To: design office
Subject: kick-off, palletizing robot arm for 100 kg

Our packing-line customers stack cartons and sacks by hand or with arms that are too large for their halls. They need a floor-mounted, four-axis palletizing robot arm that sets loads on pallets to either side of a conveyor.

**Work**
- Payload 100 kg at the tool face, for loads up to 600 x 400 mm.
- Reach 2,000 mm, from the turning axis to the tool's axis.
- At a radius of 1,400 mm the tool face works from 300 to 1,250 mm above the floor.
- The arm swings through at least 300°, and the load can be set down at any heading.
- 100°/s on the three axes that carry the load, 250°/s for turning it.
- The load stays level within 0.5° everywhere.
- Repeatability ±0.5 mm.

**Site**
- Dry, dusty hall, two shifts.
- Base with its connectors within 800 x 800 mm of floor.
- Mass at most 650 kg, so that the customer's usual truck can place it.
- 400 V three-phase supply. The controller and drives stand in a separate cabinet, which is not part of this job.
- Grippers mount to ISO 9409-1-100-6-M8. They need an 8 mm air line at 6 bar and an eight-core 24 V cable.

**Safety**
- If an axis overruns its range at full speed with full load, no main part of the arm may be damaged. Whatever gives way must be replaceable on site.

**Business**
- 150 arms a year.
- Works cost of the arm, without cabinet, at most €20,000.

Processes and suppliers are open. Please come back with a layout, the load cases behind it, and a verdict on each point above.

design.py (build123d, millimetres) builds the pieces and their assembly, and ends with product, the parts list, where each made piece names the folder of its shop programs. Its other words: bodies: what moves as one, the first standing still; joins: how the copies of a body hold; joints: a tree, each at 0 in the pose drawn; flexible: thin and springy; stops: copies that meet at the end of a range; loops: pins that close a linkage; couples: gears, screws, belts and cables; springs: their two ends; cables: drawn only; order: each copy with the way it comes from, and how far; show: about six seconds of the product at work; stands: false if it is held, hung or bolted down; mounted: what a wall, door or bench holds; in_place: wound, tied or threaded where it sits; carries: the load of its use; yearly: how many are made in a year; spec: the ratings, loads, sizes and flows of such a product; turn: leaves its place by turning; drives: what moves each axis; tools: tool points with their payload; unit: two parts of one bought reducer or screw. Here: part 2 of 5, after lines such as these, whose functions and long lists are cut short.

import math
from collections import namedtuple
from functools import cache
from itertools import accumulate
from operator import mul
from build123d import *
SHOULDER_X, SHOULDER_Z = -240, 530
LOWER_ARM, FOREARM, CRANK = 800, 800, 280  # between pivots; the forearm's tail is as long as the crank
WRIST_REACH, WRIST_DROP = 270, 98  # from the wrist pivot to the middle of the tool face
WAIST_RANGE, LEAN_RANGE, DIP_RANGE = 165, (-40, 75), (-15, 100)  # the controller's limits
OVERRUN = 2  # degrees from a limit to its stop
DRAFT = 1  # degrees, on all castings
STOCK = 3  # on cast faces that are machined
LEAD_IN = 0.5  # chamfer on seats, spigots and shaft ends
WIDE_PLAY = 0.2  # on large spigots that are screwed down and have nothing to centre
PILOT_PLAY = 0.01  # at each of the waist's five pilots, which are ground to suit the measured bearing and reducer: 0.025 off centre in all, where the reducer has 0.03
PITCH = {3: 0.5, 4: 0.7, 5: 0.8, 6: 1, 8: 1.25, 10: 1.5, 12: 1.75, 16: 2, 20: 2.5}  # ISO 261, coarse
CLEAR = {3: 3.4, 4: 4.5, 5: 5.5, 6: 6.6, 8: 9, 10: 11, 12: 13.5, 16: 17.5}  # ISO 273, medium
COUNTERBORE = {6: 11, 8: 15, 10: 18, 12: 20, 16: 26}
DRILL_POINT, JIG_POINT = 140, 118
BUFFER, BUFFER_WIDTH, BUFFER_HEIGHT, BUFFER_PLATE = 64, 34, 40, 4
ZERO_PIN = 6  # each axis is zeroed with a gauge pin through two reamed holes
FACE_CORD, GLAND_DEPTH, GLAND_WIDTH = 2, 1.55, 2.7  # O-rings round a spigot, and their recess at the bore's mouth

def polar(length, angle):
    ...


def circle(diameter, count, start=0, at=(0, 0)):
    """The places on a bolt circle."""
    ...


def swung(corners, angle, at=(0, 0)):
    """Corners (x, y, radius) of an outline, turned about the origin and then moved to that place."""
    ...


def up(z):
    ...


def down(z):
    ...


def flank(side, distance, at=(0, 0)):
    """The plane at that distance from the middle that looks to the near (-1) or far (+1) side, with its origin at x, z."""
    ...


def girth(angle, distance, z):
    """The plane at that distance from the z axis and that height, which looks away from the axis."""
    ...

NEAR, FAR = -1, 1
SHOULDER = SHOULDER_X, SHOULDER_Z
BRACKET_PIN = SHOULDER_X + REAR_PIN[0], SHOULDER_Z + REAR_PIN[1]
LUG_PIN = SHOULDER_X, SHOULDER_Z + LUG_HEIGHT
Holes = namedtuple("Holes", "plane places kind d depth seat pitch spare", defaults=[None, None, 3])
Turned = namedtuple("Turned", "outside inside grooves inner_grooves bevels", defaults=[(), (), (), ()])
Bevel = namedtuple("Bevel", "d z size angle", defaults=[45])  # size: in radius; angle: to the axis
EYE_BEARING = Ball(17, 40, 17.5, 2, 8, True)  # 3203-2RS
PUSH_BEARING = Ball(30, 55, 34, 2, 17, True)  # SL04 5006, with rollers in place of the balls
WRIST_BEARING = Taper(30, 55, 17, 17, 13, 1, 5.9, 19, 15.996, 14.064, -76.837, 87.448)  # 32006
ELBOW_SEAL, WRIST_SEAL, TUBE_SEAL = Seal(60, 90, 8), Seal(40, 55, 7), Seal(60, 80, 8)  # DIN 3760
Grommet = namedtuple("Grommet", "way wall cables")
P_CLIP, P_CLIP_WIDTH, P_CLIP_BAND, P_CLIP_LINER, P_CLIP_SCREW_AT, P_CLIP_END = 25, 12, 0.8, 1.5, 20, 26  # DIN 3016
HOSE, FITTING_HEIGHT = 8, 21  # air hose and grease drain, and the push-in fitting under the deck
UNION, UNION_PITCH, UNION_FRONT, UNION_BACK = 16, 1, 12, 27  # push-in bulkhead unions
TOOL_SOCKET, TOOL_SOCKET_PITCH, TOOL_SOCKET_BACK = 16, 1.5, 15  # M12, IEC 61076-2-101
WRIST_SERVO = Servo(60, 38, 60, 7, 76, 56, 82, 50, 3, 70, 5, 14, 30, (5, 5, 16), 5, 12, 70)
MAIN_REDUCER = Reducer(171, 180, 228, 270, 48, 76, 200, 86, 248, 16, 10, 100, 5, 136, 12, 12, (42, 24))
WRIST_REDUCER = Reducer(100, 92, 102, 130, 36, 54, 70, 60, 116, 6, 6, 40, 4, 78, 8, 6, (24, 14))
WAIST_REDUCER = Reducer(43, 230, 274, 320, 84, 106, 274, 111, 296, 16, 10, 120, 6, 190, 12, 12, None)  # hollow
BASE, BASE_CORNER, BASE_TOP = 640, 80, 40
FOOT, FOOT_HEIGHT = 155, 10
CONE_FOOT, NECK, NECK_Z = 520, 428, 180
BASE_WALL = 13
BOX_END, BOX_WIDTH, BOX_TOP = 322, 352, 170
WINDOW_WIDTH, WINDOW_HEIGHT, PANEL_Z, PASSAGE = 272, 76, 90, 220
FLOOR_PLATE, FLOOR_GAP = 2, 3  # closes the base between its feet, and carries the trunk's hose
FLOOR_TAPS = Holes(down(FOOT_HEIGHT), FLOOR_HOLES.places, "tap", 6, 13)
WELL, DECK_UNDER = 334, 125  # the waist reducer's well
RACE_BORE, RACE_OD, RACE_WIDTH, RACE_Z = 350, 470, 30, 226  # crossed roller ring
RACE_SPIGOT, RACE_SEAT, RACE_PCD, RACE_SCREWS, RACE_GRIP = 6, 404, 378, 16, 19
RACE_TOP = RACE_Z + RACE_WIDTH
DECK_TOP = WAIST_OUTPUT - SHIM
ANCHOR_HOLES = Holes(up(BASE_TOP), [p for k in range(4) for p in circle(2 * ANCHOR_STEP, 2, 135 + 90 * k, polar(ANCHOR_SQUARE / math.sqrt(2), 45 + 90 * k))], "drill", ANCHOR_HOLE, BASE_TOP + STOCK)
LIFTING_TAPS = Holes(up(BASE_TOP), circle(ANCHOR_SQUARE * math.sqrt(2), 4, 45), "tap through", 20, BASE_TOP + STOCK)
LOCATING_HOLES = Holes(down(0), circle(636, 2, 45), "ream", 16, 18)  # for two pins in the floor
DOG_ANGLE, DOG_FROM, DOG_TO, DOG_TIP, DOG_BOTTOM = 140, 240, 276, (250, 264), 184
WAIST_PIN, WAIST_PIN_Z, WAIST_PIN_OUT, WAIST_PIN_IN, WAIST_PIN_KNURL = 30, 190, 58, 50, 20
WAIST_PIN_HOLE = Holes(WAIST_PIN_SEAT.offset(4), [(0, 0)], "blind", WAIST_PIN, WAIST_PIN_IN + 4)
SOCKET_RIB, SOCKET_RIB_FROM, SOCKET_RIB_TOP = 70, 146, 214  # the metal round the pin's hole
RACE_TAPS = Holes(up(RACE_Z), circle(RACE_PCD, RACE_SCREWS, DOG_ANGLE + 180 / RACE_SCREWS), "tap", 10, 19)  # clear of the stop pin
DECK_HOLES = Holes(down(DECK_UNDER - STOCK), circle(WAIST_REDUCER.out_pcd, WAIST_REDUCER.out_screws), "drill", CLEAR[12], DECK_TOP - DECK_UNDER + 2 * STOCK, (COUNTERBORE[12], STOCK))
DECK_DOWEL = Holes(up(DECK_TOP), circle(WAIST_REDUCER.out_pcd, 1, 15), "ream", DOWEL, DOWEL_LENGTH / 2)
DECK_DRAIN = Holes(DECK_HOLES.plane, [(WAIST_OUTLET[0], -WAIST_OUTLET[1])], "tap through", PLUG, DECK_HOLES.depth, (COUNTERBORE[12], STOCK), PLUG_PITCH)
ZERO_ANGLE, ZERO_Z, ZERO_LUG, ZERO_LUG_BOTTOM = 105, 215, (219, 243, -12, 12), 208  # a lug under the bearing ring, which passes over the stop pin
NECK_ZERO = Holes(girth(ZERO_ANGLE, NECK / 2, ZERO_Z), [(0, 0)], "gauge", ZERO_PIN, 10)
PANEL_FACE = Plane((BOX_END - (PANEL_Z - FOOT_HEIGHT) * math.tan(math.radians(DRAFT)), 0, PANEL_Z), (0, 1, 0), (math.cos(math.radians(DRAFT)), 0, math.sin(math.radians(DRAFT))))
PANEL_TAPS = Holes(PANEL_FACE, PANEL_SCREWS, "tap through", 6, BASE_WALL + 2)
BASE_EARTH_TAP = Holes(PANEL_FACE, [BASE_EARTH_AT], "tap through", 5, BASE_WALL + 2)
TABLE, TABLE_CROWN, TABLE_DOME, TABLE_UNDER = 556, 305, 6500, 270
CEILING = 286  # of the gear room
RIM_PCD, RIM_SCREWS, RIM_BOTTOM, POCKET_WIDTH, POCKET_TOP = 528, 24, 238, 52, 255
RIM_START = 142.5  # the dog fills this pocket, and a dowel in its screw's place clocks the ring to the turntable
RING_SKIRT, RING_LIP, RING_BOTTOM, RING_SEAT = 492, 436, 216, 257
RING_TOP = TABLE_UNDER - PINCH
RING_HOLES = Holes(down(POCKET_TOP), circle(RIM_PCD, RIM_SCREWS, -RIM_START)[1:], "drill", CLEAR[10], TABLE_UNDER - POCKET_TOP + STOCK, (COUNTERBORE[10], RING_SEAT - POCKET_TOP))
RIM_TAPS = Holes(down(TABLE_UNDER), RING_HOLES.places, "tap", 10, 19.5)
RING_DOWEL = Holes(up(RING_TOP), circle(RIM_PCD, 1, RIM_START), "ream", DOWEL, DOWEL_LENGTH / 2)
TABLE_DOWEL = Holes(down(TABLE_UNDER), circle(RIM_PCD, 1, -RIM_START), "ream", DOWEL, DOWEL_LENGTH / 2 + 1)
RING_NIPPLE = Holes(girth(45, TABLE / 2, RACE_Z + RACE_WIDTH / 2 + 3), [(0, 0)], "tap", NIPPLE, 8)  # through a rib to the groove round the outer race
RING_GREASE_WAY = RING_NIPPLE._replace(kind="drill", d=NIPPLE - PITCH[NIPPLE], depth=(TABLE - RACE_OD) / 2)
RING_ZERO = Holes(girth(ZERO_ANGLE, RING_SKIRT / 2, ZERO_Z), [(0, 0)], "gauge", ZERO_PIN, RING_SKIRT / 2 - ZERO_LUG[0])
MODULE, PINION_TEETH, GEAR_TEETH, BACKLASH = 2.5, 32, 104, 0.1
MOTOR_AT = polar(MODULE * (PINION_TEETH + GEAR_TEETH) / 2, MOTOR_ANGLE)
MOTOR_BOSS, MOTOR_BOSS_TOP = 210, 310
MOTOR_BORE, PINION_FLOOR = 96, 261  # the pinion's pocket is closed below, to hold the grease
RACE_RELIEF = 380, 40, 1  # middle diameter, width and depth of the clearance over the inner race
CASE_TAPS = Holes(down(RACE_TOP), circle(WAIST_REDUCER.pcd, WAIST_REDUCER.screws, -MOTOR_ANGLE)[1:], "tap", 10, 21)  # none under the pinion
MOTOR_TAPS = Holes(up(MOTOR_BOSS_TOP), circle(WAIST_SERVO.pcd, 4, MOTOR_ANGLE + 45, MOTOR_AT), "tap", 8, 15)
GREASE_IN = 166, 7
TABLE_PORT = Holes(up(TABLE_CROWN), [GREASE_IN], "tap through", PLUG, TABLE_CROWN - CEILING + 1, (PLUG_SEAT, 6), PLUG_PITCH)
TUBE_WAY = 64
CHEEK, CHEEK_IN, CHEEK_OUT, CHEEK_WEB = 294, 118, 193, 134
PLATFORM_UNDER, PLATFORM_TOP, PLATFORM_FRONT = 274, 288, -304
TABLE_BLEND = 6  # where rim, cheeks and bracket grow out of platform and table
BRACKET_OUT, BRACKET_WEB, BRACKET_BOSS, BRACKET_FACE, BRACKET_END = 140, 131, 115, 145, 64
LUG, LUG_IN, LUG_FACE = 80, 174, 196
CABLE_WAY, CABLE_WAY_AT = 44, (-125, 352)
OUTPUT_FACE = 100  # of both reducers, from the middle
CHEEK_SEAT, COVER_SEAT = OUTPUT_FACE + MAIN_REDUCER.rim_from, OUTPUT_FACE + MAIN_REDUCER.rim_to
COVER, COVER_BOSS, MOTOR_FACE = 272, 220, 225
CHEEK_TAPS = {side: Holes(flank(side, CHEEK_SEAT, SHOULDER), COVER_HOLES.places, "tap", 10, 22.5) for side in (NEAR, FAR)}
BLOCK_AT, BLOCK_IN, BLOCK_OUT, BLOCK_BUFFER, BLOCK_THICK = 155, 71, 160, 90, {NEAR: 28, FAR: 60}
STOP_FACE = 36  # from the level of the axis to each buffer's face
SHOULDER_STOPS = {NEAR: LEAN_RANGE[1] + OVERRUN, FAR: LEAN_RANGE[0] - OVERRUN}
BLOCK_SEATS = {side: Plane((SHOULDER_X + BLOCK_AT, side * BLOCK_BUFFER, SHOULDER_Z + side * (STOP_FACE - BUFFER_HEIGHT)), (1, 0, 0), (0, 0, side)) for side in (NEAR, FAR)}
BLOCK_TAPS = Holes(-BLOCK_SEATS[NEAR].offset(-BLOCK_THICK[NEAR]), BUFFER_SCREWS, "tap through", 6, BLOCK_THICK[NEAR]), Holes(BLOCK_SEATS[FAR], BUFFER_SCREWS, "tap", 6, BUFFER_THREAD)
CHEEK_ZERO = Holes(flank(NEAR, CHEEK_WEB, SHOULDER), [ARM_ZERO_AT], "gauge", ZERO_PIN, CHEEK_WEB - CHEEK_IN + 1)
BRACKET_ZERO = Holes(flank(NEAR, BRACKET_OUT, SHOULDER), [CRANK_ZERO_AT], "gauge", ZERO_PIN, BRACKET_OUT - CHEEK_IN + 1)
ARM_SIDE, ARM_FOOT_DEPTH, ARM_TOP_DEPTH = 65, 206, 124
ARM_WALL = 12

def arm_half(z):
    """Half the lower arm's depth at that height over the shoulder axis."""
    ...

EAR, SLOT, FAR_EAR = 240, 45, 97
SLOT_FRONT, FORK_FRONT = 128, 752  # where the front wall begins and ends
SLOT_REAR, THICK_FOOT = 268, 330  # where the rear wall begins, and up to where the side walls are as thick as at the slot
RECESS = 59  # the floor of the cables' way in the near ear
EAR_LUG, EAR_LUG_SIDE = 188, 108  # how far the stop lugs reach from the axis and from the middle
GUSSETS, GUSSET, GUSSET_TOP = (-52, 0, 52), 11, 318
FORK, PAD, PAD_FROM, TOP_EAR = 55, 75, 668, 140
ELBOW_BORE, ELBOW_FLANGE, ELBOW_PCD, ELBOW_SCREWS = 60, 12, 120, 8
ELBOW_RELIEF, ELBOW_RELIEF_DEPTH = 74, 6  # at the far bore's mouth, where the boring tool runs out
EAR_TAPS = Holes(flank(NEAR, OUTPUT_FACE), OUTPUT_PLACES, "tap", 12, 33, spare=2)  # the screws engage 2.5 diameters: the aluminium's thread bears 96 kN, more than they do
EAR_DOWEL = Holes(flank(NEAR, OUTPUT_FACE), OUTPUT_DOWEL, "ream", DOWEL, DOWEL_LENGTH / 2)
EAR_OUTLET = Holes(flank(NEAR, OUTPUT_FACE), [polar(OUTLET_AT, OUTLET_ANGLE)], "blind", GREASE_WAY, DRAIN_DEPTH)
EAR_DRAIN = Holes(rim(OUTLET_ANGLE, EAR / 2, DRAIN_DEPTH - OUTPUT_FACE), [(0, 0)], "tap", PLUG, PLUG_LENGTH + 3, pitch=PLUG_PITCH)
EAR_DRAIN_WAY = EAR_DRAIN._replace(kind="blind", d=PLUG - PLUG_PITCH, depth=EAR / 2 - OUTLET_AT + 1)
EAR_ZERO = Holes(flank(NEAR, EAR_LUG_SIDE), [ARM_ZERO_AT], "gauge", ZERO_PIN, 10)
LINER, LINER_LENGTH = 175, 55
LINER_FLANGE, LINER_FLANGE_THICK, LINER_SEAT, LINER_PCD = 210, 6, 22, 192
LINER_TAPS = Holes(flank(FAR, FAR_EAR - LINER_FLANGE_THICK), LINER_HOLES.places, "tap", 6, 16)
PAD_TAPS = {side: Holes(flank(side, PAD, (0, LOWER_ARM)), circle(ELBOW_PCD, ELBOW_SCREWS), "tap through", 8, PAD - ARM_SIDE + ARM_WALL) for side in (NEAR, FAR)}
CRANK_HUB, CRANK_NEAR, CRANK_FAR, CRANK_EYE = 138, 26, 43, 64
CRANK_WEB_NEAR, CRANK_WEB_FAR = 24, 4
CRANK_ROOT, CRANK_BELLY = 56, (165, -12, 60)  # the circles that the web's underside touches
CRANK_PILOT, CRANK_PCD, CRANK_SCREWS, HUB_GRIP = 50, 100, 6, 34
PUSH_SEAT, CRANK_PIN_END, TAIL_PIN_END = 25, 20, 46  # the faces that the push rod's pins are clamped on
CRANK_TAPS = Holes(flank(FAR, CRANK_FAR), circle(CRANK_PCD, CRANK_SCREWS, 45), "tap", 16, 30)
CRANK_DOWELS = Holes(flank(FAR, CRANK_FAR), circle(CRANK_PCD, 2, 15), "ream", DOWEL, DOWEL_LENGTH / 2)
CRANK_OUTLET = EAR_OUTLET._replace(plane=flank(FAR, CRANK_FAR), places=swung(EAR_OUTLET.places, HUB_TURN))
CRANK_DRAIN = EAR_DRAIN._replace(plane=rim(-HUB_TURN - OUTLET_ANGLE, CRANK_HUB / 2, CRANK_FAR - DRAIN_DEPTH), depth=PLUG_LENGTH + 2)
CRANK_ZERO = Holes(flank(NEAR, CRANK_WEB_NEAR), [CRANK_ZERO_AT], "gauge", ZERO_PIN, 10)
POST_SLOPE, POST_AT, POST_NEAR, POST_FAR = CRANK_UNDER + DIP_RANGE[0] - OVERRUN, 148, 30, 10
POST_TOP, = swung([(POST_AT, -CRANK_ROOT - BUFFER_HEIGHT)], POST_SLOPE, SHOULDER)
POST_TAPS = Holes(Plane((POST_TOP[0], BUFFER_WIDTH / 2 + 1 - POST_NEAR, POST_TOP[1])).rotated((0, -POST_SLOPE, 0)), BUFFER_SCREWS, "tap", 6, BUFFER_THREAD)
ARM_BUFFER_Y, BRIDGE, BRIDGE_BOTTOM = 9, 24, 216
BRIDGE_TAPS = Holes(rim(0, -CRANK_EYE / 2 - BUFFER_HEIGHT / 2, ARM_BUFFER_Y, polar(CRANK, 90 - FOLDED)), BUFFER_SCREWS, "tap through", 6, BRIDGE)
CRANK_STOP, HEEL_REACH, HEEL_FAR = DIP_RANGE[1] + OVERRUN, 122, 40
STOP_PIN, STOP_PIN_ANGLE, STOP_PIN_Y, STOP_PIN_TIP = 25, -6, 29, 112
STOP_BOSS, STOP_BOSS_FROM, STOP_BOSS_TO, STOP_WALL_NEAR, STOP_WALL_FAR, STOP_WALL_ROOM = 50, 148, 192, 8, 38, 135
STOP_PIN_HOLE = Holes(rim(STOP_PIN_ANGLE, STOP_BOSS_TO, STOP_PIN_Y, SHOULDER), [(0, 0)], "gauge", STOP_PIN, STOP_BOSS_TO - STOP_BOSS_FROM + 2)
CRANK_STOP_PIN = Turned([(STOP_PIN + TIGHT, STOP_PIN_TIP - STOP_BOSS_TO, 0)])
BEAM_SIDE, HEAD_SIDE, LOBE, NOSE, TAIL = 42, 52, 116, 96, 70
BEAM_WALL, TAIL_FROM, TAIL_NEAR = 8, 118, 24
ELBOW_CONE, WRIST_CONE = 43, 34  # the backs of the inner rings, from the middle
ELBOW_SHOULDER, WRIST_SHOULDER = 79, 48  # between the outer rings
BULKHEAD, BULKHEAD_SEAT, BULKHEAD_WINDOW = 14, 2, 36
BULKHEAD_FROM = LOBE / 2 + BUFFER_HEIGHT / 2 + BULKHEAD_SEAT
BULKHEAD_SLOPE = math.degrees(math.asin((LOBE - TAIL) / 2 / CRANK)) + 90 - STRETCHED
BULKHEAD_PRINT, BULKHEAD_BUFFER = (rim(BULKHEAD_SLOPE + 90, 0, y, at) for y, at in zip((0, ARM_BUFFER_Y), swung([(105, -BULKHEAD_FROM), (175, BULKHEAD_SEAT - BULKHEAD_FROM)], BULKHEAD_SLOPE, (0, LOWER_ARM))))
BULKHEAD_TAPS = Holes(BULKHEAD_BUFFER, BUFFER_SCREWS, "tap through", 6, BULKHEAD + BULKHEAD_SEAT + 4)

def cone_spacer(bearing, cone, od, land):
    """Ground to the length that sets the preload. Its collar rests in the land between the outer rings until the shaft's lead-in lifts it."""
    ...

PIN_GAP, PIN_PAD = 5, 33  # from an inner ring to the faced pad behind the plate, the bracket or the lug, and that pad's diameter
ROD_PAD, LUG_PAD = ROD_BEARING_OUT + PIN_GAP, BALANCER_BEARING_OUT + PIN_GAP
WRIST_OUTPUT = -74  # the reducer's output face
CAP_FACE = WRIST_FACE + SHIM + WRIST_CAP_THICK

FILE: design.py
WRIST_SPACER = cone_spacer(WRIST_BEARING, WRIST_CONE, 36, WRIST_SHOULDER)
WRIST_ADAPTER_FLANGE, WRIST_ADAPTER_BOSS, WRIST_ADAPTER_HEIGHT, WRIST_ADAPTER_GRIP = 12, 84, 37, 6
WRIST_ADAPTER = Turned([(WRIST_REDUCER.rim - 0.2, 0, WRIST_ADAPTER_FLANGE), (WRIST_ADAPTER_BOSS, WRIST_ADAPTER_FLANGE, WRIST_ADAPTER_HEIGHT)], [(WRIST_REDUCER.spigot, 0, 7), (WRIST_SERVO.pilot, 7, WRIST_ADAPTER_HEIGHT)],
                       grooves=[(WRIST_ADAPTER_BOSS - 2, 25, 27)])
WRIST_ADAPTER_HOLES = Holes(up(WRIST_ADAPTER_FLANGE), circle(WRIST_REDUCER.pcd, WRIST_REDUCER.screws), "drill", CLEAR[6], WRIST_ADAPTER_FLANGE, (COUNTERBORE[6], WRIST_ADAPTER_FLANGE - WRIST_ADAPTER_GRIP))
WRIST_ADAPTER_TAPS = Holes(up(WRIST_ADAPTER_HEIGHT), circle(WRIST_SERVO.pcd, 4, 45), "tap", 5, 12)
TOOL_FLANGE_OD, TOOL_FLANGE_THICK, TOOL_GRIP = 125, WRIST_DROP + WRIST_OUTPUT, 14
TOOL_FLANGE = Turned([(TOOL_FLANGE_OD, 0, TOOL_FLANGE_THICK)], [(63, 0, 6), (20, 6, TOOL_FLANGE_THICK - 5), (WRIST_REDUCER.pilot, TOOL_FLANGE_THICK - 5, TOOL_FLANGE_THICK)])
TOOL_TAPS = Holes(down(0), circle(100, 6, 30), "tap", 8, 16)
TOOL_DOWEL = Holes(down(0), circle(100, 1), "ream", 8, 10)
TOOL_ZERO = Holes(girth(180, TOOL_FLANGE_OD / 2, TOOL_FLANGE_THICK / 2), [(0, 0)], "gauge", ZERO_PIN, 8)  # midway between two threads
TOOL_HOLES = Holes(down(0), circle(WRIST_REDUCER.out_pcd, WRIST_REDUCER.out_screws, 22.5), "drill", CLEAR[6], TOOL_FLANGE_THICK, (COUNTERBORE[6], TOOL_FLANGE_THICK - TOOL_GRIP))

# ---------------------------------------------------------------- what holds the harness
BUNDLE = (5.5, 0, 9), (-0.7, 6.5, 7), (-6, 0, HOSE), (-0.7, -6.5, 7)  # to the wrist (x, y, diameter): power, encoder, air and tool signals
BUNDLE_AT, BUNDLE_TURN = (-11, -1), 0
TRUNK = [(13, 6, 12), (14, -6, 7), (3, -14.5, 12), (-8, -15.5, 7), (-1, 15, 12), (-11.5, 13.5, 7), *swung(BUNDLE, BUNDLE_TURN, BUNDLE_AT)]  # through the waist: the three main motors' pairs, and that bundle
# The cable guide turns with the turntable. It lines the mouth of the fixed tube, and its grommet clamps the trunk.
GUIDE_Z, GUIDE_FLANGE, GUIDE_FLANGE_THICK, GUIDE_HEIGHT, GUIDE_BORE, GUIDE_LENGTH = 308, 116, 10, 18, 44, 40
GUIDE_GROMMET = Grommet(50, 6, TRUNK)
GUIDE_HOLES = Holes(up(GUIDE_FLANGE_THICK), circle(100, 4, 20), "drill", CLEAR[5], GUIDE_FLANGE_THICK)
GUIDE_TAPS = Holes(up(GUIDE_Z), GUIDE_HOLES.places, "tap", 5, 11.5)


def bend(radius, angle):
    """From one frame of a way along z to the next, round a bend toward +x."""
    return Pos(radius, 0, 0) * Rot(0, angle, 0) * Pos(-radius, 0, 0)


# Below the guide the trunk twists in a greased hose, which stands in the tube and is clamped in a turn on the floor plate. A plug in its end holds the trunk.
TRUNK_HOSE, TRUNK_HOSE_BORE, TRUNK_HOSE_TOP, TRUNK_BEND, TRUNK_TURN, TRUNK_END, TRUNK_PLUG = 51, 45, GUIDE_Z - GUIDE_LENGTH - 3, 90, 170, 60, 24
HOSE_STEPS = [Pos(0, 0, TRUNK_HOSE_TOP - FOOT_HEIGHT - TRUNK_HOSE / 2 - TRUNK_BEND), bend(TRUNK_BEND, 45), bend(TRUNK_BEND, 45) * Rot(0, 0, -90), *3 * [bend(TRUNK_BEND, 45)], *4 * [bend(TRUNK_TURN, 40)], Pos(0, 0, TRUNK_END)]
HOSE_WAY = list(accumulate(HOSE_STEPS, mul, initial=Plane((0, 0, TRUNK_HOSE_TOP), (0, 1, 0), (0, 0, -1)).location))
SADDLE_BAND, SADDLE_WIDTH, SADDLE_LENGTH, SADDLE_SQUEEZE, SADDLE_SCREWS = 2, 20, 96, 0.5, [(-39, 0), (39, 0)]
SADDLES = [place * Pos(0, -TRUNK_HOSE / 2, 0) * Rot(-90, 0, 0) for place in (HOSE_WAY[4], HOSE_WAY[8], HOSE_WAY[-1] * Pos(0, 0, -TRUNK_PLUG / 2))]
SADDLE_HOLES = Holes(up(FLOOR_PLATE), [tuple((place * Pos(x, y)).position)[:2] for place in SADDLES for x, y in SADDLE_SCREWS], "drill", CLEAR[6], FLOOR_PLATE)
BUNDLE_WAY, HEAD_WAY_AT, BEAM_WAY_AT = 30, (-140, 101), (-520, 50)  # in the forearm's far walls
HEAD_GROMMET, BEAM_GROMMET = (Grommet(BUNDLE_WAY, wall, BUNDLE) for wall in (HEAD_SIDE - BEAM_SIDE + BEAM_WALL, BEAM_WALL))
# The conduit leaves the lower arm through its rear wall.
ARM_GROMMET, ARM_WAY_Y, ARM_WAY_Z = Grommet(32, ARM_WALL, [(0, 0, P_CLIP)]), 30, 375
REAR_WALL = Plane((arm_half(ARM_WAY_Z), 0, ARM_WAY_Z), (0, 1, 0), (LOWER_ARM, 0, (ARM_FOOT_DEPTH - ARM_TOP_DEPTH) / 2)).rotated((0, 0, DRAFT))
ARM_WAY = Holes(REAR_WALL, [(ARM_WAY_Y, 0)], "drill", ARM_GROMMET.way, ARM_WALL)


def clip_seat(side, distance, at, angle, kind="tap", depth=11):
    """The plane of a P-clip on a face that looks to that side, and the thread for its screw, which stands toward that angle."""
    x, z = polar(1, angle)
    seat = Plane((at[0], side * distance, at[1]), (x, 0, z), (0, side, 0))
    return seat, Holes(seat, [(P_CLIP_SCREW_AT, 0)], kind, 5, depth)


# A bracket on the lower arm's far side holds the conduit off the arm and behind the balancer.
CLIP_BRACKET, CLIP_BRACKET_WIDTH, CLIP_BRACKET_Z, CLIP_BRACKET_SCREWS, CLIP_BRACKET_REACH = 4, 26, 495, [(10, 0), (45, 0)], 160
CLIP_BRACKET_HOLES = Holes(up(CLIP_BRACKET), CLIP_BRACKET_SCREWS, "drill", CLEAR[6], CLIP_BRACKET)
CLIP_BRACKET_TAP = Holes(up(CLIP_BRACKET), [(CLIP_BRACKET_REACH - P_CLIP_SCREW_AT, 0)], "tap through", 5, CLIP_BRACKET)
ARM_BRACKET_TAPS = Holes(flank(FAR, ARM_SIDE, (0, CLIP_BRACKET_Z)), CLIP_BRACKET_SCREWS, "tap through", 6, ARM_WALL)
CLIP_BOSS = CAP_FACE + 3  # the faces of the bosses on forearm and wrist, which carry the conduit clear of the wrist's cap
POST_CLIP, POST_CLIP_TAP = clip_seat(NEAR, POST_NEAR, (-133, 369), 245)
EAR_CLIP, EAR_CLIP_TAP = clip_seat(FAR, -RECESS, (4, 78), -18)
ARM_CLIP, _ = clip_seat(FAR, ARM_SIDE + CLIP_BRACKET, (CLIP_BRACKET_REACH, CLIP_BRACKET_Z), 180)
HEAD_CLIP, HEAD_CLIP_TAP = clip_seat(FAR, CLIP_BOSS, (-10, 93), 84)
BEAM_CLIP, BEAM_CLIP_TAP = clip_seat(FAR, CLIP_BOSS, (-590, 35), 284)
WRIST_CLIP, WRIST_CLIP_TAP = clip_seat(FAR, CLIP_BOSS, (-92, -6), 72)
# The gripper plugs into the underside of a shelf on the wrist's far plate.
SHELF, SHELF_UNDER, SHELF_THICK, SHELF_END = (-202, -142), -36, 10, 92
SHELF_TAPS = [Holes(down(SHELF_UNDER), [(x, -76)], "tap through", d, SHELF_THICK, (23, 2), pitch) for x, d, pitch in ((-187, UNION, UNION_PITCH), (-157, TOOL_SOCKET, TOOL_SOCKET_PITCH))]


# ================================================================ sketches and features that the pieces share
def belt(circles, grow=0):
    """The outline drawn counter-clockwise round circles (x, y, radius), like a belt round pulleys; a negative radius bends it inward."""
    circles = [(x, y, r + grow if r else 0) for x, y, r in circles]
    if len(circles) == 1:
        return Face(Wire.make_circle(circles[0][2], Plane(circles[0][:2])))
    pairs = list(zip(circles, circles[1:] + circles[:1]))
    ways = [math.atan2(b[1] - a[1], b[0] - a[0]) + math.asin((a[2] - b[2]) / math.dist(a[:2], b[:2])) for a, b in pairs]
    on = lambda c, way: (c[0] + c[2] * math.sin(way), c[1] - c[2] * math.cos(way))
    edges = []
    for (a, b), come, go in zip(pairs, ways[-1:] + ways, ways):
        if a[2]:
            turn = (go - come) % math.tau if a[2] > 0 else -((come - go) % math.tau)
            edges.append(Edge.make_three_point_arc(on(a, come), on(a, come + turn / 2), on(a, go)))
        edges.append(Edge.make_line(on(a, go), on(b, go)))
    return Face(Wire(edges))


def rounded(*corners):
    """The circles that round the corners (x, y, radius) of a counter-clockwise polygon."""
    circles = []
    for before, (x, y, r), after in zip(corners[-1:] + corners, corners, corners[1:] + corners[:1]):
        a, b = (Vector(p[0] - x, p[1] - y).normalized() for p in (before, after))
        centre = Vector(x, y) + (a + b).normalized() * r / math.sin(math.radians(a.get_angle(b) / 2))
        circles.append((centre.X, centre.Y, math.copysign(r, b.cross(a).Z)))
    return circles


def oblong(x0, x1, y0, y1, r):
    return rounded((x0, y0, r), (x1, y0, r), (x1, y1, r), (x0, y1, r))


def throat(at, radius, angle, offset, blend):
    """The circle that blends a boss into an edge which leaves it toward that angle, that far to the left of its middle."""
    aside = offset + math.copysign(blend, offset)
    return swung([(math.sqrt((radius + blend) ** 2 - aside**2) + 0.5, aside, -blend)], angle, at)[0]


def cove(radius):
    """The section of a cast blend in the corner between +x and +y."""
    sunk, end = -0.2, radius + 1
    return belt(rounded((-2, -2, 0), (end, -2, 0), (end, sunk, 0), (sunk, sunk, radius), (sunk, end, 0), (-2, end, 0)))


def drafted(outline, plane, length, edge=0, draft=DRAFT):
    """An outline drawn out of a plane with draft, and rounded at its far end."""
    end = plane.offset(length)
    with BuildPart() as part:
        loft([plane * belt(outline), end * belt(outline, -abs(length) * math.tan(math.radians(draft)))], ruled=True)
        if edge:
            fillet([e for e in part.edges() if abs(end.to_local_coords(e @ 0.5).Z) < 1e-4], edge)
    return part.part


def along_y(outline, y0, y1, edge=0, draft=DRAFT):
    return drafted(outline, Plane.XZ.offset(-y0), y0 - y1, edge, draft)


def along_z(outline, z0, z1, edge=0, draft=DRAFT):
    return drafted(outline, up(z0), z1 - z0, edge, draft)


def both_ways(outline, near, far=None, edge=0, draft=DRAFT):
    """A body that is drafted to both sides of the parting at y = 0."""
    with BuildPart() as part:
        add([along_y(outline, 0, -near, edge, draft), along_y(outline, 0, far or near, edge, draft)])
    return part.part


def spun(*corners, plane=Plane.XY):
    """A solid of revolution about the plane's axis, through corners (radius, height) or (radius, height, rounding)."""
    with BuildPart() as part:
        revolve(Plane.XZ * belt(rounded(*[(*c, 0)[:3] for c in corners])), Axis.Z)
    return plane * part.part


def disc(plane, diameter, z0, z1):
    return spun((0, z0), (diameter / 2, z0), (diameter / 2, z1), (0, z1), plane=plane)


def bore(plane, diameter, depth):
    """The room that a bore with its lead-in takes under a plane."""
    r = diameter / 2
    return spun((0, -depth), (r, -depth), (r, -LEAD_IN), (r + LEAD_IN + 1.5, 1.5), (0, 1.5), plane=plane)


def gland_bore(plane, diameter, depth):
    """The same, with an O-ring's recess at its mouth."""
    r, z = diameter / 2, -GLAND_DEPTH
    return spun((0, -depth), (r, -depth), (r, z - LEAD_IN), (r + LEAD_IN, z), (r + GLAND_WIDTH, z), (r + GLAND_WIDTH, 1), (0, 1), plane=plane)


def section(shape, edge=LEAD_IN):
    """The half section (radius, z) of a turned shape, counter-clockwise, with its outer corners chamfered."""
    start, end = shape.outside[0][1], shape.outside[-1][2]
    inside = list(shape.inside)
    if not inside or inside[-1][2] < end:
        inside.append((0, inside[-1][2] if inside else start, end))
    points = [(d / 2, z) for d, *span in shape.outside for z in span] + [(d / 2, z) for d, *span in inside for z in span][::-1]
    out = []
    for before, here, after in zip(points[-1:] + points, points, points[1:] + points[:1]):
        a, b = (Vector(p[0] - here[0], p[1] - here[1]).normalized() for p in (before, after))
        _, _, size, angle = next((bevel for bevel in shape.bevels if math.dist(here, (bevel.d / 2, bevel.z)) < LEAD_IN), Bevel(0, 0, edge))
        legs = [size if abs(v.X) > abs(v.Y) else size / math.tan(math.radians(angle)) for v in (a, b)]
        fits = here[0] and b.cross(a).Z > 0 and all(0 < leg < math.dist(here, end) - 1e-6 for leg, end in zip(legs, (before, after)))
        out += [(here[0] + leg * v.X, here[1] + leg * v.Y) for leg, v in zip(legs, (a, b))] if fits else [here]
    return out


def profile(shape, edge=LEAD_IN):
    """The sketch that is revolved about z."""
    with BuildSketch(Plane.XZ) as sketch:
        Polygon(*section(shape, edge), align=None)
        for d, z0, z1 in shape.grooves:
            with Locations((d / 2, z0)):
                Rectangle(10, z1 - z0, align=Align.MIN, mode=Mode.SUBTRACT)
        for d, z0, z1 in shape.inner_grooves:
            with Locations((0, z0)):
                Rectangle(d / 2, z1 - z0, align=Align.MIN, mode=Mode.SUBTRACT)
    return sketch.sketch


def core_drill(holes):
    """Diameter and full depth of the drill that goes before a tap or reamer."""
    if holes.kind in ("ream", "gauge"):
        return holes.d - (0.2 if holes.d <= 13 else 0.25), holes.depth + 2
    pitch = holes.pitch or PITCH[holes.d]
    return round(holes.d - pitch + 0.01, 1), holes.depth + holes.spare * pitch


def drill(*patterns):
    """Cuts patterns of holes into the part that is being built."""
    for holes in patterns:
        r = holes.d / 2
        if holes.kind in ("tap", "ream"):
            core, deep = core_drill(holes)
            corners = [(0, -deep - core / 2 / math.tan(math.radians(DRILL_POINT / 2))), (core / 2, -deep), (core / 2, -holes.depth), (r, -holes.depth)]
        elif holes.kind in ("blind", "gauge"):
            corners = [(0, -holes.depth - r / math.tan(math.radians(JIG_POINT / 2))), (r, -holes.depth)]
        else:
            corners = [(0, -holes.depth - 1), (r, -holes.depth - 1)]
        if holes.kind == "countersink":
            corners += [(r, r - holes.seat[0] / 2), (holes.seat[0] / 2, 0)]
        elif holes.seat:
            corners += [(r, -holes.seat[1]), (holes.seat[0] / 2, -holes.seat[1])]
        tool = spun(*corners, (corners[-1][0], 0.01), (0, 0.01))
        add([holes.plane.location * Pos(x, y) * tool for x, y in holes.places], mode=Mode.SUBTRACT)


def cut(*solids):
    for solid in solids:
        add(solid, mode=Mode.SUBTRACT)


def clip_boss(seat, root):
    """A cast boss under a P-clip, which grows from that y."""
    ends = [seat.from_local_coords((x, 0, 0)) for x in (0, P_CLIP_SCREW_AT)]
    return along_y([(end.X, end.Z, 9) for end in ends], root, seat.origin.Y, 1.5)


def keyway_floor(seat, nut):
    """The floor of the keyway for a tab washer that bears on that plane, with its x toward the thread's end."""
    return Plane(seat.from_local_coords((nut.d / 2 - nut.keyway, 0, 0)), seat.z_dir, seat.x_dir)


def tab_keyway(seat, nut):
    """The room that this keyway takes."""
    return drafted([(x, 0, nut.slot / 2) for x in (0, 2 * nut.thick)], keyway_floor(seat, nut), nut.keyway + 1, draft=0)


def teeth(count, past=0):
    """The outline of an involute spur gear of 20 degrees, with a tooth on +x; its tips reach past the blank."""
    pitch = MODULE * count / 2
    base, tip, root = pitch * math.cos(math.radians(20)), pitch + MODULE + past, pitch - 1.25 * MODULE
    involute = lambda r: math.degrees(math.tan(a := math.acos(min(base / r, 1))) - a)
    half = lambda r: math.degrees((math.pi * MODULE / 2 - BACKLASH) / 2 / pitch) + involute(pitch) - involute(r)
    radii = [root + (tip - root) * k / 4 for k in range(5)]
    edges = []
    for k in range(count):
        middle, step = 360 * k / count, 360 / count
        rise, fall = [polar(r, middle - half(r)) for r in radii], [polar(r, middle + half(r)) for r in radii[::-1]]
        edges += [Edge.make_spline(rise), Edge.make_three_point_arc(rise[-1], polar(tip, middle), fall[0]), Edge.make_spline(fall)]
        edges.append(Edge.make_three_point_arc(fall[-1], polar(root, middle + step / 2), polar(root, middle + step - half(root))))
    return Face(Wire(edges))


# ================================================================ castings: each as it is cast, with its cores, and then as it is machined
@cache
def base_room():
    """The hollow under the deck and in the connector box."""
    cone = lambda z: CONE_FOOT / 2 + (NECK - CONE_FOOT) / 2 * (z - BASE_TOP) / (NECK_Z - BASE_TOP) - BASE_WALL
    wall, pad = WELL / 2 + BASE_WALL, WAIST_REDUCER.out_pcd / 2 + 14
    with BuildPart() as room:
        add(along_z(oblong(100, BOX_END - BASE_WALL, -BOX_WIDTH / 2 + BASE_WALL, BOX_WIDTH / 2 - BASE_WALL, 10), FOOT_HEIGHT, BOX_TOP - BASE_WALL, 6))
        cut(spun((0, 0), (cone(0) + BASE_WALL, 0), (cone(NECK_Z) + BASE_WALL, NECK_Z), (0, NECK_Z)))
        add(along_z(oblong(150, 290, -PASSAGE / 2, PASSAGE / 2, 10), FOOT_HEIGHT, DECK_UNDER - 10, 8))
        add(spun((0, FOOT_HEIGHT), (cone(FOOT_HEIGHT), FOOT_HEIGHT), (cone(NECK_Z), NECK_Z, 8), (wall, NECK_Z, 8), (wall + 1, DECK_UNDER + 4, 8), (pad + 4, DECK_UNDER + 4), (pad, DECK_UNDER - STOCK), (0, DECK_UNDER - STOCK)))
        cut(along_z(rounded(*swung([(wall - 10, -SOCKET_RIB / 2, 6), (NECK / 2 + 12, -SOCKET_RIB / 2, 6), (NECK / 2 + 12, SOCKET_RIB / 2, 6), (wall - 10, SOCKET_RIB / 2, 6)], DOG_ANGLE + 180)), NECK_Z + 1, WAIST_PIN_Z - WAIST_PIN - 4, 5))
        extrude(PANEL_FACE.offset(1) * belt(oblong(-WINDOW_WIDTH / 2, WINDOW_WIDTH / 2, -WINDOW_HEIGHT / 2, WINDOW_HEIGHT / 2, 8)), BASE_WALL + 6, dir=-PANEL_FACE.z_dir)
    return room.part


@cache
def base_body():
    half, corner, top = BASE / 2, BASE / 2 - BASE_CORNER, RACE_Z + RACE_SPIGOT + STOCK
    pad, hole = WAIST_REDUCER.carrier / 2, WAIST_REDUCER.pilot / 2 - STOCK - 1
    with BuildPart() as body:
        add(along_z(rounded(*[(x, y, 8) for x, y in ((half, corner), (corner, half), (-corner, half), (-half, corner), (-half, -corner), (-corner, -half), (corner, -half), (half, -corner))]), FOOT_HEIGHT, BASE_TOP, 4))
        with PolarLocations(0, 4):
            add(along_z(rounded((half, half - FOOT, 4), (half, corner, 8), (corner, half, 8), (half - FOOT, half, 4), (half - FOOT, corner + 10, 10), (corner + 10, half - FOOT, 10)), FOOT_HEIGHT, -STOCK))
        add(spun((0, FOOT_HEIGHT), (CONE_FOOT / 2 + 12, FOOT_HEIGHT), (CONE_FOOT / 2 + 12, BASE_TOP - 0.3), (CONE_FOOT / 2, BASE_TOP - 0.3, 14), (NECK / 2, NECK_Z, 20), (NECK / 2 - 1, RACE_Z - 4, 3),
                 (RACE_SEAT / 2, RACE_Z - 4), (RACE_SEAT / 2 - 0.5, RACE_Z + STOCK), (RACE_BORE / 2 + STOCK + 0.5, RACE_Z + STOCK), (RACE_BORE / 2 + STOCK, top), (0, top)))
        side, foot = BOX_WIDTH / 2, BASE_TOP - 0.2
        with BuildPart(mode=Mode.PRIVATE) as box:
            extrude(Plane.YZ.offset(100) * belt(rounded((-side - 14, FOOT_HEIGHT, 0), (side + 14, FOOT_HEIGHT, 0), (side + 14, foot, 0), (side, foot, 12), (side - 3, BOX_TOP, 12), (3 - side, BOX_TOP, 12), (-side, foot, 12), (-side - 14, foot, 0))), BOX_END, dir=(1, 0, 0))
            add(along_z(oblong(50, BOX_END, -side - 30, side + 30, 10), FOOT_HEIGHT, BOX_TOP + 0.3, 8), mode=Mode.INTERSECT)
        add(box.part)
        cut(spun((0, DECK_UNDER - 10), (hole - 1, DECK_UNDER - 10), (hole, DECK_TOP + STOCK), (pad, DECK_TOP + STOCK), (pad + 4, DECK_TOP - 4), (WELL / 2 - 2, DECK_TOP - 4, 8), (WELL / 2 + 0.5, top + 5), (0, top + 5)))
        add(along_z(rounded(*swung([(SOCKET_RIB_FROM, -WAIST_PIN / 2, 10), (WELL / 2 + 6, -SOCKET_RIB / 2, 3), (WELL / 2 + 6, SOCKET_RIB / 2, 3), (SOCKET_RIB_FROM, WAIST_PIN / 2, 10)], DOG_ANGLE + 180)), DECK_TOP - 6, SOCKET_RIB_TOP, 2))
    return body.part


@cache
def base_casting():
    with BuildPart() as casting:
        add(base_body())
        cut(base_room())
    return casting.part

def make_base():
    spigot, top = (RACE_BORE - PILOT_PLAY) / 2, RACE_Z + RACE_SPIGOT
    with BuildPart() as base:
        add(base_casting())
        split(bisect_by=Plane.XY)
        cut(spun((0, top), (spigot - LEAD_IN, top), (spigot, top - LEAD_IN), (spigot, RACE_Z), (NECK / 2, RACE_Z), (NECK / 2, top + 10), (0, top + 10)))
        cut(disc(up(DECK_TOP), WAIST_REDUCER.carrier + 20, 0, 10), bore(up(DECK_TOP), WAIST_REDUCER.pilot, DECK_TOP - DECK_UNDER + STOCK + 1))
        drill(ANCHOR_HOLES, LIFTING_TAPS, LOCATING_HOLES, RACE_TAPS, DECK_HOLES, DECK_DOWEL, DECK_DRAIN, PANEL_TAPS, BASE_EARTH_TAP, FLOOR_TAPS, WAIST_PIN_HOLE, NECK_ZERO)
    return base.part


def dog():
    """Its flanks lie along the stop pin where they meet it, and it narrows toward its tip."""
    clear = WAIST_PIN / 2 - (RING_SEAT - WAIST_PIN_Z) * math.tan(math.radians(DRAFT))
    one_flank = swung([(DOG_FROM - 10, clear, 0), (DOG_TO + 10, clear, 0)], WAIST_RANGE + OVERRUN - 180)
    with BuildPart() as part:
        add(along_z(swung([*one_flank, *[(x, -y, r) for x, y, r in one_flank[::-1]]], DOG_ANGLE), RING_SEAT, DOG_BOTTOM - 1))
        add(spun((DOG_TIP[0], DOG_BOTTOM, 2), (DOG_TIP[1], DOG_BOTTOM, 2), (DOG_TO, RING_BOTTOM, 10), (DOG_TO + 0.8, RING_SEAT), (DOG_FROM, RING_SEAT), (DOG_FROM, RING_BOTTOM)), mode=Mode.INTERSECT)
    return part.part


@cache
def bearing_ring_casting():
    top, rough = TABLE_UNDER + STOCK, RACE_OD / 2 - STOCK
    with BuildPart() as casting:
        add(spun((RING_LIP / 2 + 0.3, RING_BOTTOM, 2), (RING_SKIRT / 2 - 1, RING_BOTTOM, 4), (RING_SKIRT / 2, RIM_BOTTOM), (TABLE / 2 - 0.7, RIM_BOTTOM, 2), (TABLE / 2, top), (rough, top), (rough - 1, RACE_Z + STOCK, 3), (RING_LIP / 2, RACE_Z + STOCK)))
        with PolarLocations(0, RIM_SCREWS - 1, RIM_START + 360 / RIM_SCREWS, 360 - 360 / RIM_SCREWS):
            cut(along_z(oblong(RING_SKIRT / 2 + 1, TABLE / 2 + 20, -POCKET_WIDTH / 2, POCKET_WIDTH / 2, 10), RIM_BOTTOM - 1, POCKET_TOP, draft=2))
        add([dog(), along_z(swung(oblong(*ZERO_LUG, 3), ZERO_ANGLE), RING_BOTTOM + 5, ZERO_LUG_BOTTOM, 2)])
    return casting.part


def make_bearing_ring():
    with BuildPart() as ring:
        add(bearing_ring_casting())
        split(bisect_by=up(RING_TOP), keep=Keep.BOTTOM)
        cut(bore(up(RING_TOP), RACE_OD + PILOT_PLAY, RING_TOP - RACE_Z))
        drill(RING_HOLES, RING_DOWEL, RING_GREASE_WAY, RING_NIPPLE, RING_ZERO)
    return ring.part


@cache
def turntable_room():
    """The hollows under the turntable: over the roller ring, and the gear room with a channel from its grease port."""
    low = RACE_TOP - STOCK - 5
    with BuildPart() as room:
        add(spun((WAIST_REDUCER.rim / 2, low), (RING_LIP / 2 - 5, low), (RING_LIP / 2 - 6, CEILING, 6), (WAIST_REDUCER.rim / 2 + 0.6, CEILING, 3)))
        cut(along_z([(*MOTOR_AT, MOTOR_BORE / 2 + 10)], CEILING + 1, low - 1), along_z([(*GREASE_IN, 20)], CEILING + 1, low - 1))
        add(spun((0, low), (WAIST_REDUCER.spigot / 2 - STOCK, low), (WAIST_REDUCER.spigot / 2 - STOCK - 1, CEILING, 3), (0, CEILING)))
        add(along_z([(*GREASE_IN, 8), (120, GREASE_IN[1], 8)], CEILING, CEILING - 16))
    return room.part


def stop_wall():
    """The wall and the boss that hold the crank's stop pin."""
    foot = CEILING + 13 - SHOULDER_Z
    outline = [(62, foot, 3), (173, foot, 3), *swung([(STOP_BOSS_TO - 5, -8, 3), (STOP_BOSS_FROM + 5, -8, 3)], STOP_PIN_ANGLE), (0, 0, -STOP_WALL_ROOM), (62, -126, 3)]
    length = STOP_BOSS_TO - STOP_BOSS_FROM
    with BuildPart() as wall:
        add(spun((0, -length), (STOP_BOSS / 2, -length, 1.5), (STOP_BOSS / 2, 0, 1.5), (0, 0), plane=STOP_PIN_HOLE.plane))
        split(bisect_by=flank(FAR, STOP_WALL_NEAR))
        add(along_y(swung(outline, 0, SHOULDER), STOP_WALL_NEAR, STOP_WALL_FAR, 2))
    return wall.part


def bracket_blend(frame):
    """Follows the table's dome along the foot of the bracket's frame."""
    across, slope = Axis((0, 0, TABLE_CROWN - TABLE_DOME), (0, 1, 0)), math.degrees(math.asin(BRACKET_OUT / TABLE_DOME))
    corner = Plane((0, -BRACKET_OUT, across.position.Z + polar(TABLE_DOME, slope)[0]), (0, -1, 0), (-1, 0, 0)).rotated((slope, 0, 0))
    with BuildPart() as blend:
        revolve((corner * cove(TABLE_BLEND)).rotate(across, -2), across, 4)
        add(along_y([(x, z, r - 2) for x, z, r in frame], -CHEEK_IN, -BRACKET_OUT - 2 * TABLE_BLEND), mode=Mode.INTERSECT)
    return blend.part


@cache
def turntable_casting():
    r, (sx, sz), (bx, bz) = CHEEK / 2, SHOULDER, BRACKET_PIN
    cheek = [(sx, sz, r), (PLATFORM_FRONT + 8, PLATFORM_UNDER + 8, 8), (-191, PLATFORM_UNDER + 8, 8), (-173, 386, -10)]
    pockets = [(-286, 295, 6), (-275, 295, 6), (-275, 380, 6), (sx, sz, -r), (-329, 403, 6)], [(-252, 295, 6), (-200, 295, 6), (-200, 381, 6), (sx, sz, -r), (-252, 376, 6)]
    peephole = [(-285, 326, 6), (-283, 374, 6), (-309, 384, 6)]
    frame = [(-186, 296, 3), (208, 295, 3), (203, 372, -72), (bx, bz, BRACKET_END / 2), (-150, 590, 20), (-186, 400, 3)]
    web = [(sx, sz, r - 3), (-80, 590, -10), (bx, bz, 22), (-135, 963, -300)]
    window = rounded((-52, 338, 20), (100, 338, 28), (16, 614, 22), (-52, 572, 40))
    lug = [(sx + 60, sz + 125, 3), (sx + 69, sz + 165, -30), (*LUG_PIN, LUG / 2), (sx - 69, sz + 165, -30), (sx - 60, sz + 125, 3)]
    post = rounded((-188, 296, 3), (-106, 296, 3), *swung([(BUFFER / 2 + 3, 0, 3), (-BUFFER / 2 - 3, 0, 3)], POST_SLOPE, POST_TOP))
    blocks = {side: oblong(seat.origin.X - BUFFER / 2, seat.origin.X + BUFFER / 2, *sorted((seat.origin.Z, seat.offset(-BLOCK_THICK[side]).origin.Z)), 3) for side, seat in BLOCK_SEATS.items()}
    under, low, spigot = TABLE_UNDER - STOCK, RACE_TOP - STOCK, RACE_OD / 2 + STOCK
    with BuildPart() as casting:
        for side in (NEAR, FAR):
            add(along_y(cheek, side * CHEEK_IN, side * CHEEK_OUT, 4))
            cut(*[along_y(pocket, side * (CHEEK_OUT + 1), side * CHEEK_WEB, 3) for pocket in pockets])
            cut(along_y(peephole, side * (CHEEK_WEB + 1), side * (CHEEK_IN - 1)))
        add(along_y(frame, -CHEEK_IN, -BRACKET_OUT, 2))
        cut(along_y(window, -BRACKET_OUT - 1, -CHEEK_IN + 1))
        add(along_y(web, -CHEEK_IN, -BRACKET_WEB, 2))
        add([along_y([(bx, bz, 26)], -CHEEK_IN - 2, y) for y in (-BRACKET_FACE - STOCK, -BRACKET_BOSS)])
        add(along_y([(-186, 296, 3), (-36, 296, 3), (-58, 519, 3), (-112, 519, 3), (-186, 400, 3)], CHEEK_IN, BRACKET_OUT, 2))  # the far cheek's buttress
        add(along_y(lug, LUG_IN, CHEEK_OUT - 1, 2))
        add(along_y([(*LUG_PIN, 24)], LUG_IN + 2, LUG_FACE + STOCK))
        add([along_y([(*LUG_PIN, PIN_PAD / 2)], LUG_IN + 1, LUG_PAD - STOCK), along_y([(bx, bz, PIN_PAD / 2)], -BRACKET_BOSS - 1, STOCK - ROD_PAD)])
        add([along_y(block, side * (CHEEK_IN + 1), side * BLOCK_IN, 2, draft=0) for side, block in blocks.items()])  # the core leaves the buffers' seats flat
        add([along_y(blocks[FAR], CHEEK_IN + 1, BLOCK_OUT, 2), both_ways(post, POST_NEAR, POST_FAR, 1, draft=0), stop_wall()])
        add(along_y(rounded((-366, 452, 4), (-345, 462, 4), (-362, 502, 4), (-382, 502, 4)), CHEEK_IN + 1, CHEEK_IN - 12, 2))  # a pad on the far cheek's edge
        add(both_ways(oblong(PLATFORM_FRONT + 2, -150, PLATFORM_UNDER - 1, PLATFORM_TOP + 1, 3), CHEEK_IN + 4))
        with BuildSketch(Plane.XZ) as table:
            with BuildLine():
                crown = CenterArc((0, TABLE_CROWN - TABLE_DOME), TABLE_DOME, 90, -math.degrees(math.asin(TABLE / 2 / TABLE_DOME)))
                Polyline(crown @ 1, (TABLE / 2, under), (spigot + 0.5, under), (spigot, low), (0, low), crown @ 0)
            make_face()
            fillet(table.vertices().group_by(Axis.X)[-1].sort_by(Axis.Y)[-1], 4)
        revolve(axis=Axis.Z)
        fillet([e for e in casting.edges().filter_by(GeomType.ELLIPSE) if abs((e @ 0.5).Z - PLATFORM_TOP) < 2 and (e @ 0.5).X < SHOULDER_X and abs((e @ 0.5).Y) < CHEEK_IN], TABLE_BLEND)
        for side in (NEAR, FAR):
            extrude(Plane((PLATFORM_FRONT + 5, side * CHEEK_IN, PLATFORM_TOP - 1), (0, -side, 0), (-side, 0, 0)) * cove(TABLE_BLEND), SHOULDER_X - PLATFORM_FRONT - 5, dir=(1, 0, 0))
        add(bracket_blend(frame))
        add([along_z([(*MOTOR_AT, MOTOR_BOSS / 2)], CEILING + 2, MOTOR_BOSS_TOP + STOCK), along_z([(0, 0, GUIDE_FLANGE / 2)], CEILING + 2, GUIDE_Z)])
        cut(turntable_room())
        for side in (NEAR, FAR):
            big, small = COVER / 2 - STOCK, MAIN_REDUCER.body / 2 - STOCK
            cut(spun((0, CHEEK_IN - 1), (small - 1, CHEEK_IN - 1), (small, CHEEK_SEAT + STOCK), (big - 1, CHEEK_SEAT + STOCK), (big, CHEEK_OUT + 1), (0, CHEEK_OUT + 1), plane=flank(side, 0, SHOULDER)))
            cut(along_y([(*CABLE_WAY_AT, CABLE_WAY / 2)], side * (BRACKET_OUT + 1), side * (CHEEK_IN - 1)))
        cut(along_z([(*MOTOR_AT, MOTOR_BORE / 2 - STOCK - 1)], MOTOR_BOSS_TOP + 5, PINION_FLOOR + STOCK), along_z([(0, 0, TUBE_WAY / 2 - STOCK)], GUIDE_Z + 1, CEILING - 1))
    return casting.part


def make_turntable():
    spigot, (relief, width, depth) = RACE_OD / 2, RACE_RELIEF
    with BuildPart() as table:
        add(turntable_casting())
        cut(spun((0, RACE_TOP - 10), (TABLE / 2 + 2, RACE_TOP - 10), (TABLE / 2 + 2, TABLE_UNDER), (spigot, TABLE_UNDER), (spigot, RACE_TOP + LEAD_IN), (spigot - LEAD_IN, RACE_TOP), (0, RACE_TOP)))
        cut(gland_bore(down(RACE_TOP), WAIST_REDUCER.spigot, CEILING - RACE_TOP - 2), ring(relief - width, relief + width, RACE_TOP - 1, RACE_TOP + depth))
        motor = Plane((*MOTOR_AT, MOTOR_BOSS_TOP))
        cut(disc(motor, MOTOR_BOSS + 4, 0, 10), gland_bore(motor, MOTOR_BORE, MOTOR_BOSS_TOP - PINION_FLOOR))
        cut(bore(down(CEILING), TUBE_SEAL.od, TUBE_SEAL.width), disc(up(CEILING), TUBE_WAY, 0, GUIDE_Z - CEILING + 1))
        for side in (NEAR, FAR):
            cut(bore(flank(side, CHEEK_OUT, SHOULDER), COVER, CHEEK_OUT - CHEEK_SEAT), bore(flank(side, CHEEK_SEAT, SHOULDER), MAIN_REDUCER.body + WIDE_PLAY, CHEEK_SEAT - CHEEK_IN + 1))
        for face, thick in ((flank(NEAR, BRACKET_FACE, BRACKET_PIN), BRACKET_FACE - ROD_PAD), (flank(FAR, LUG_FACE, LUG_PIN), LUG_FACE - LUG_PAD)):
            cut(disc(face, 60, 0, 10), disc(face, 60, -thick - 10, -thick), bore(face, EYE_BEARING.bore, thick + 1))
        drill(RIM_TAPS, TABLE_DOWEL, CASE_TAPS, MOTOR_TAPS, TABLE_PORT, *CHEEK_TAPS.values(), GUIDE_TAPS, *BLOCK_TAPS, POST_TAPS, STOP_PIN_HOLE, POST_CLIP_TAP, CHEEK_ZERO, BRACKET_ZERO)
    return table.part


@cache
def lower_arm_core():
    """The slot in the foot, the hollow and the fork at the top, with the prints beyond the walls."""
    inner = lambda z: arm_half(z) - ARM_WALL
    cos, sin = polar(1, BULKHEAD_SLOPE)
    slant = lambda x, under=0: LOWER_ARM + (x * sin - BULKHEAD_FROM - under) / cos
    low, high, reach, bridge = SLOT_FRONT + 10, LOWER_ARM + 110, EAR / 2 + 35, BRIDGE_TAPS.plane.origin
    rear, front, sill = inner(565), -inner(720), (BULKHEAD_FROM + (FORK_FRONT - LOWER_ARM) * cos) / sin
    with BuildPart() as core:
        add(both_ways(rounded((-reach, -reach, 20), (reach, -reach, 20), (reach, SLOT_REAR, 6), (0, SLOT_REAR, 6), (0, SLOT_FRONT, 6), (-reach, SLOT_FRONT, 6)), SLOT))
        add(both_ways(rounded((-inner(low), low, 8), (inner(low) - 10, low, 8), (inner(THICK_FOOT) - 4, THICK_FOOT + 20, 8), (3 - inner(THICK_FOOT), THICK_FOOT + 20, 8)), SLOT, edge=4))
        add(both_ways(rounded((-inner(THICK_FOOT), THICK_FOOT, 8), (inner(THICK_FOOT), THICK_FOOT, 8), (rear, slant(rear, BULKHEAD), 30), (front, slant(front, BULKHEAD), 8)), ARM_SIDE - ARM_WALL, edge=5))
        cut(both_ways(oblong(bridge.X - BRIDGE, bridge.X, BRIDGE_BOTTOM, SLOT_REAR + 18, 5), ARM_SIDE, draft=0), both_ways(oblong(bridge.X - 8, bridge.X + 8, SLOT_REAR + 1, SLOT_REAR + 16, 3), ARM_SIDE))
        add(both_ways(rounded((-110, FORK_FRONT, 10), (sill, FORK_FRONT, 2), (110, slant(110), 10), (110, high, 20), (-110, high, 20)), FORK, edge=8))
        cut(drafted(oblong(-BUFFER / 2 - 2, BUFFER / 2 + 2, -BUFFER_WIDTH / 2 - 2, BUFFER_WIDTH / 2 + 2, 4), BULKHEAD_BUFFER, -BULKHEAD_SEAT - 1, draft=-5))
        add(disc(BULKHEAD_PRINT, BULKHEAD_WINDOW, -BULKHEAD - 2, 2))
        fan = [(*polar(reach - 20, angle), 10) for angle in (-140, -107, -74, -41, -8)]  # the conduit swings in it as the arm leans
        add(along_y([*fan, (22, 104, 26), (0, 0, EAR / 2 - 24)], 1 - SLOT, -RECESS, 5))
        add(along_y(oblong(-6, 40, 70, low + 30, 8), 2 - SLOT, ARM_WALL - ARM_SIDE, 5))
    return core.part


@cache
def lower_arm_body():
    foot, top, near = 40, LOWER_ARM - 10, OUTPUT_FACE + STOCK
    pad = [(-arm_half(PAD_FROM) + 11, PAD_FROM + 8, 8), (arm_half(PAD_FROM) - 11, PAD_FROM + 8, 8), (0, LOWER_ARM, TOP_EAR / 2 + 1)]
    with BuildPart() as body:
        add(both_ways(rounded((-arm_half(foot), foot, 10), (arm_half(foot), foot, 10), (arm_half(top), top, 10), (-arm_half(top), top, 10)), ARM_SIDE, edge=6))
        add([along_y([(0, 0, EAR / 2)], -SLOT, -near), along_y([(0, 0, EAR / 2)], SLOT, FAR_EAR, 3)])
        for side, ear_face in ((NEAR, near), (FAR, FAR_EAR)):
            add(along_y(pad, side * FORK, side * (PAD + STOCK)))
            lug = [(100, STOP_FACE, 4), (EAR_LUG, STOP_FACE, 6), (EAR_LUG - 4, STOP_FACE + 24, 10), (60, STOP_FACE + 64, 4)]
            add(along_y(rounded(*swung([(x, side * y, r) for x, y, r in lug[::side]], -SHOULDER_STOPS[side])), side * (ARM_SIDE - 1), side * EAR_LUG_SIDE, 3))
            cut(along_y([(0, 0, EAR / 2)], side * (EAR_LUG_SIDE + 1), side * ear_face))  # room for the reducer
        for x in GUSSETS:
            root = math.sqrt((EAR / 2) ** 2 - x**2)
            loft([Plane.XZ.offset(ARM_SIDE - 1) * belt(oblong(x - GUSSET / 2 - 1, x + GUSSET / 2 + 1, root - 25, GUSSET_TOP + 6, 3)),
                  Plane.XZ.offset(OUTPUT_FACE - 2) * belt(oblong(x - GUSSET / 2 + 1, x + GUSSET / 2 - 1, root - 20, root + 8, 3))], ruled=True)
        cut(along_y([(0, 0, MAIN_REDUCER.pilot / 2 - STOCK)], -near - 1, -SLOT + 1), along_y([(0, 0, LINER / 2 - STOCK)], FAR_EAR + 1, SLOT - 1))
        cut(*[along_y([(0, LOWER_ARM, ELBOW_BORE / 2 - STOCK)], side * (PAD + STOCK + 1), side * (FORK - 1)) for side in (NEAR, FAR)])
    return body.part


@cache
def lower_arm_casting():
    with BuildPart() as casting:
        add(lower_arm_body())
        cut(lower_arm_core())
    return casting.part


def make_lower_arm():
    with BuildPart() as arm:
        add(lower_arm_casting())
        cut(disc(flank(NEAR, OUTPUT_FACE), EAR + 6, 0, 10), bore(flank(NEAR, OUTPUT_FACE), MAIN_REDUCER.pilot, OUTPUT_FACE - SLOT))
        cut(bore(flank(FAR, FAR_EAR), LINER_FLANGE, LINER_FLANGE_THICK), bore(LINER_TAPS.plane, LINER, FAR_EAR - SLOT))
        for side in (NEAR, FAR):
            cut(disc(flank(side, PAD, (0, LOWER_ARM)), 300, 0, 10), bore(flank(side, PAD, (0, LOWER_ARM)), ELBOW_BORE, PAD - FORK + 1))
        cut(bore(flank(FAR, PAD, (0, LOWER_ARM)), ELBOW_RELIEF, ELBOW_RELIEF_DEPTH), bore(flank(FAR, PAD - ELBOW_RELIEF_DEPTH, (0, LOWER_ARM)), ELBOW_BORE, 3))
        drill(EAR_TAPS, EAR_DOWEL, LINER_TAPS, *PAD_TAPS.values(), EAR_OUTLET, EAR_DRAIN_WAY, EAR_DRAIN, EAR_ZERO, BRIDGE_TAPS, BULKHEAD_TAPS, EAR_CLIP_TAP, ARM_WAY, ARM_BRACKET_TAPS)
    return arm.part


@cache
def crank_casting():
    face = STOP_PIN_Y * math.tan(math.radians(DRAFT)) - CRANK_STOP_PIN.outside[0][0] / 2
    heel = [(40, -52, 4), (100, -42, 20), (HEEL_REACH, -28, 5), (HEEL_REACH, face, 2), (HEEL_REACH - 16, face, 10), (58, 22, 4), (34, 0, 4)]  # as it stands at its stop, along the pin
    with BuildPart() as casting:
        add(both_ways([(0, 0, CRANK_ROOT), CRANK_BELLY, (CRANK, 0, CRANK_EYE / 2 - 3), (168, 206, -200)], CRANK_WEB_NEAR, CRANK_WEB_FAR, 2))  # bowed, to clear the lower arm
        add([along_y([(0, 0, CRANK_HUB / 2)], 0, -CRANK_NEAR, 4), along_y([(0, 0, CRANK_HUB / 2)], 0, CRANK_FAR + STOCK)])
        add(both_ways([(CRANK, 0, CRANK_EYE / 2)], PUSH_SEAT + STOCK, CRANK_PIN_END + STOCK))
        add(along_y(rounded(*swung(heel, STOP_PIN_ANGLE - CRANK_STOP)), 0, HEEL_FAR, 1))
        cut(along_y([(0, 0, CRANK_PILOT / 2 - STOCK)], CRANK_FAR + STOCK + 1, 0), along_y([(0, 0, CRANK_PILOT / 2 - STOCK - 0.3)], -CRANK_NEAR - 1, 0))
    return casting.part


def make_crank():
    eye = CRANK, 0
    with BuildPart() as crank:
        add(crank_casting())
        cut(disc(flank(FAR, CRANK_FAR), CRANK_HUB + 4, 0, 10), bore(flank(FAR, CRANK_FAR), CRANK_PILOT, 12))
        cut(disc(flank(NEAR, PUSH_SEAT, eye), CRANK_EYE + 4, 0, 10), disc(flank(FAR, CRANK_PIN_END, eye), CRANK_EYE + 4, 0, 10))
        cut(bore(flank(FAR, CRANK_PIN_END, eye), PUSH_BEARING.bore, CRANK_PIN_END + PUSH_SEAT + 1))
        drill(CRANK_TAPS, CRANK_DOWELS, CRANK_OUTLET, CRANK_DRAIN, CRANK_ZERO)
    return crank.part


def beam_top(x):
    return 193 + 0.157 * x


def beam_under(x):
    return 82 + 0.153 * x
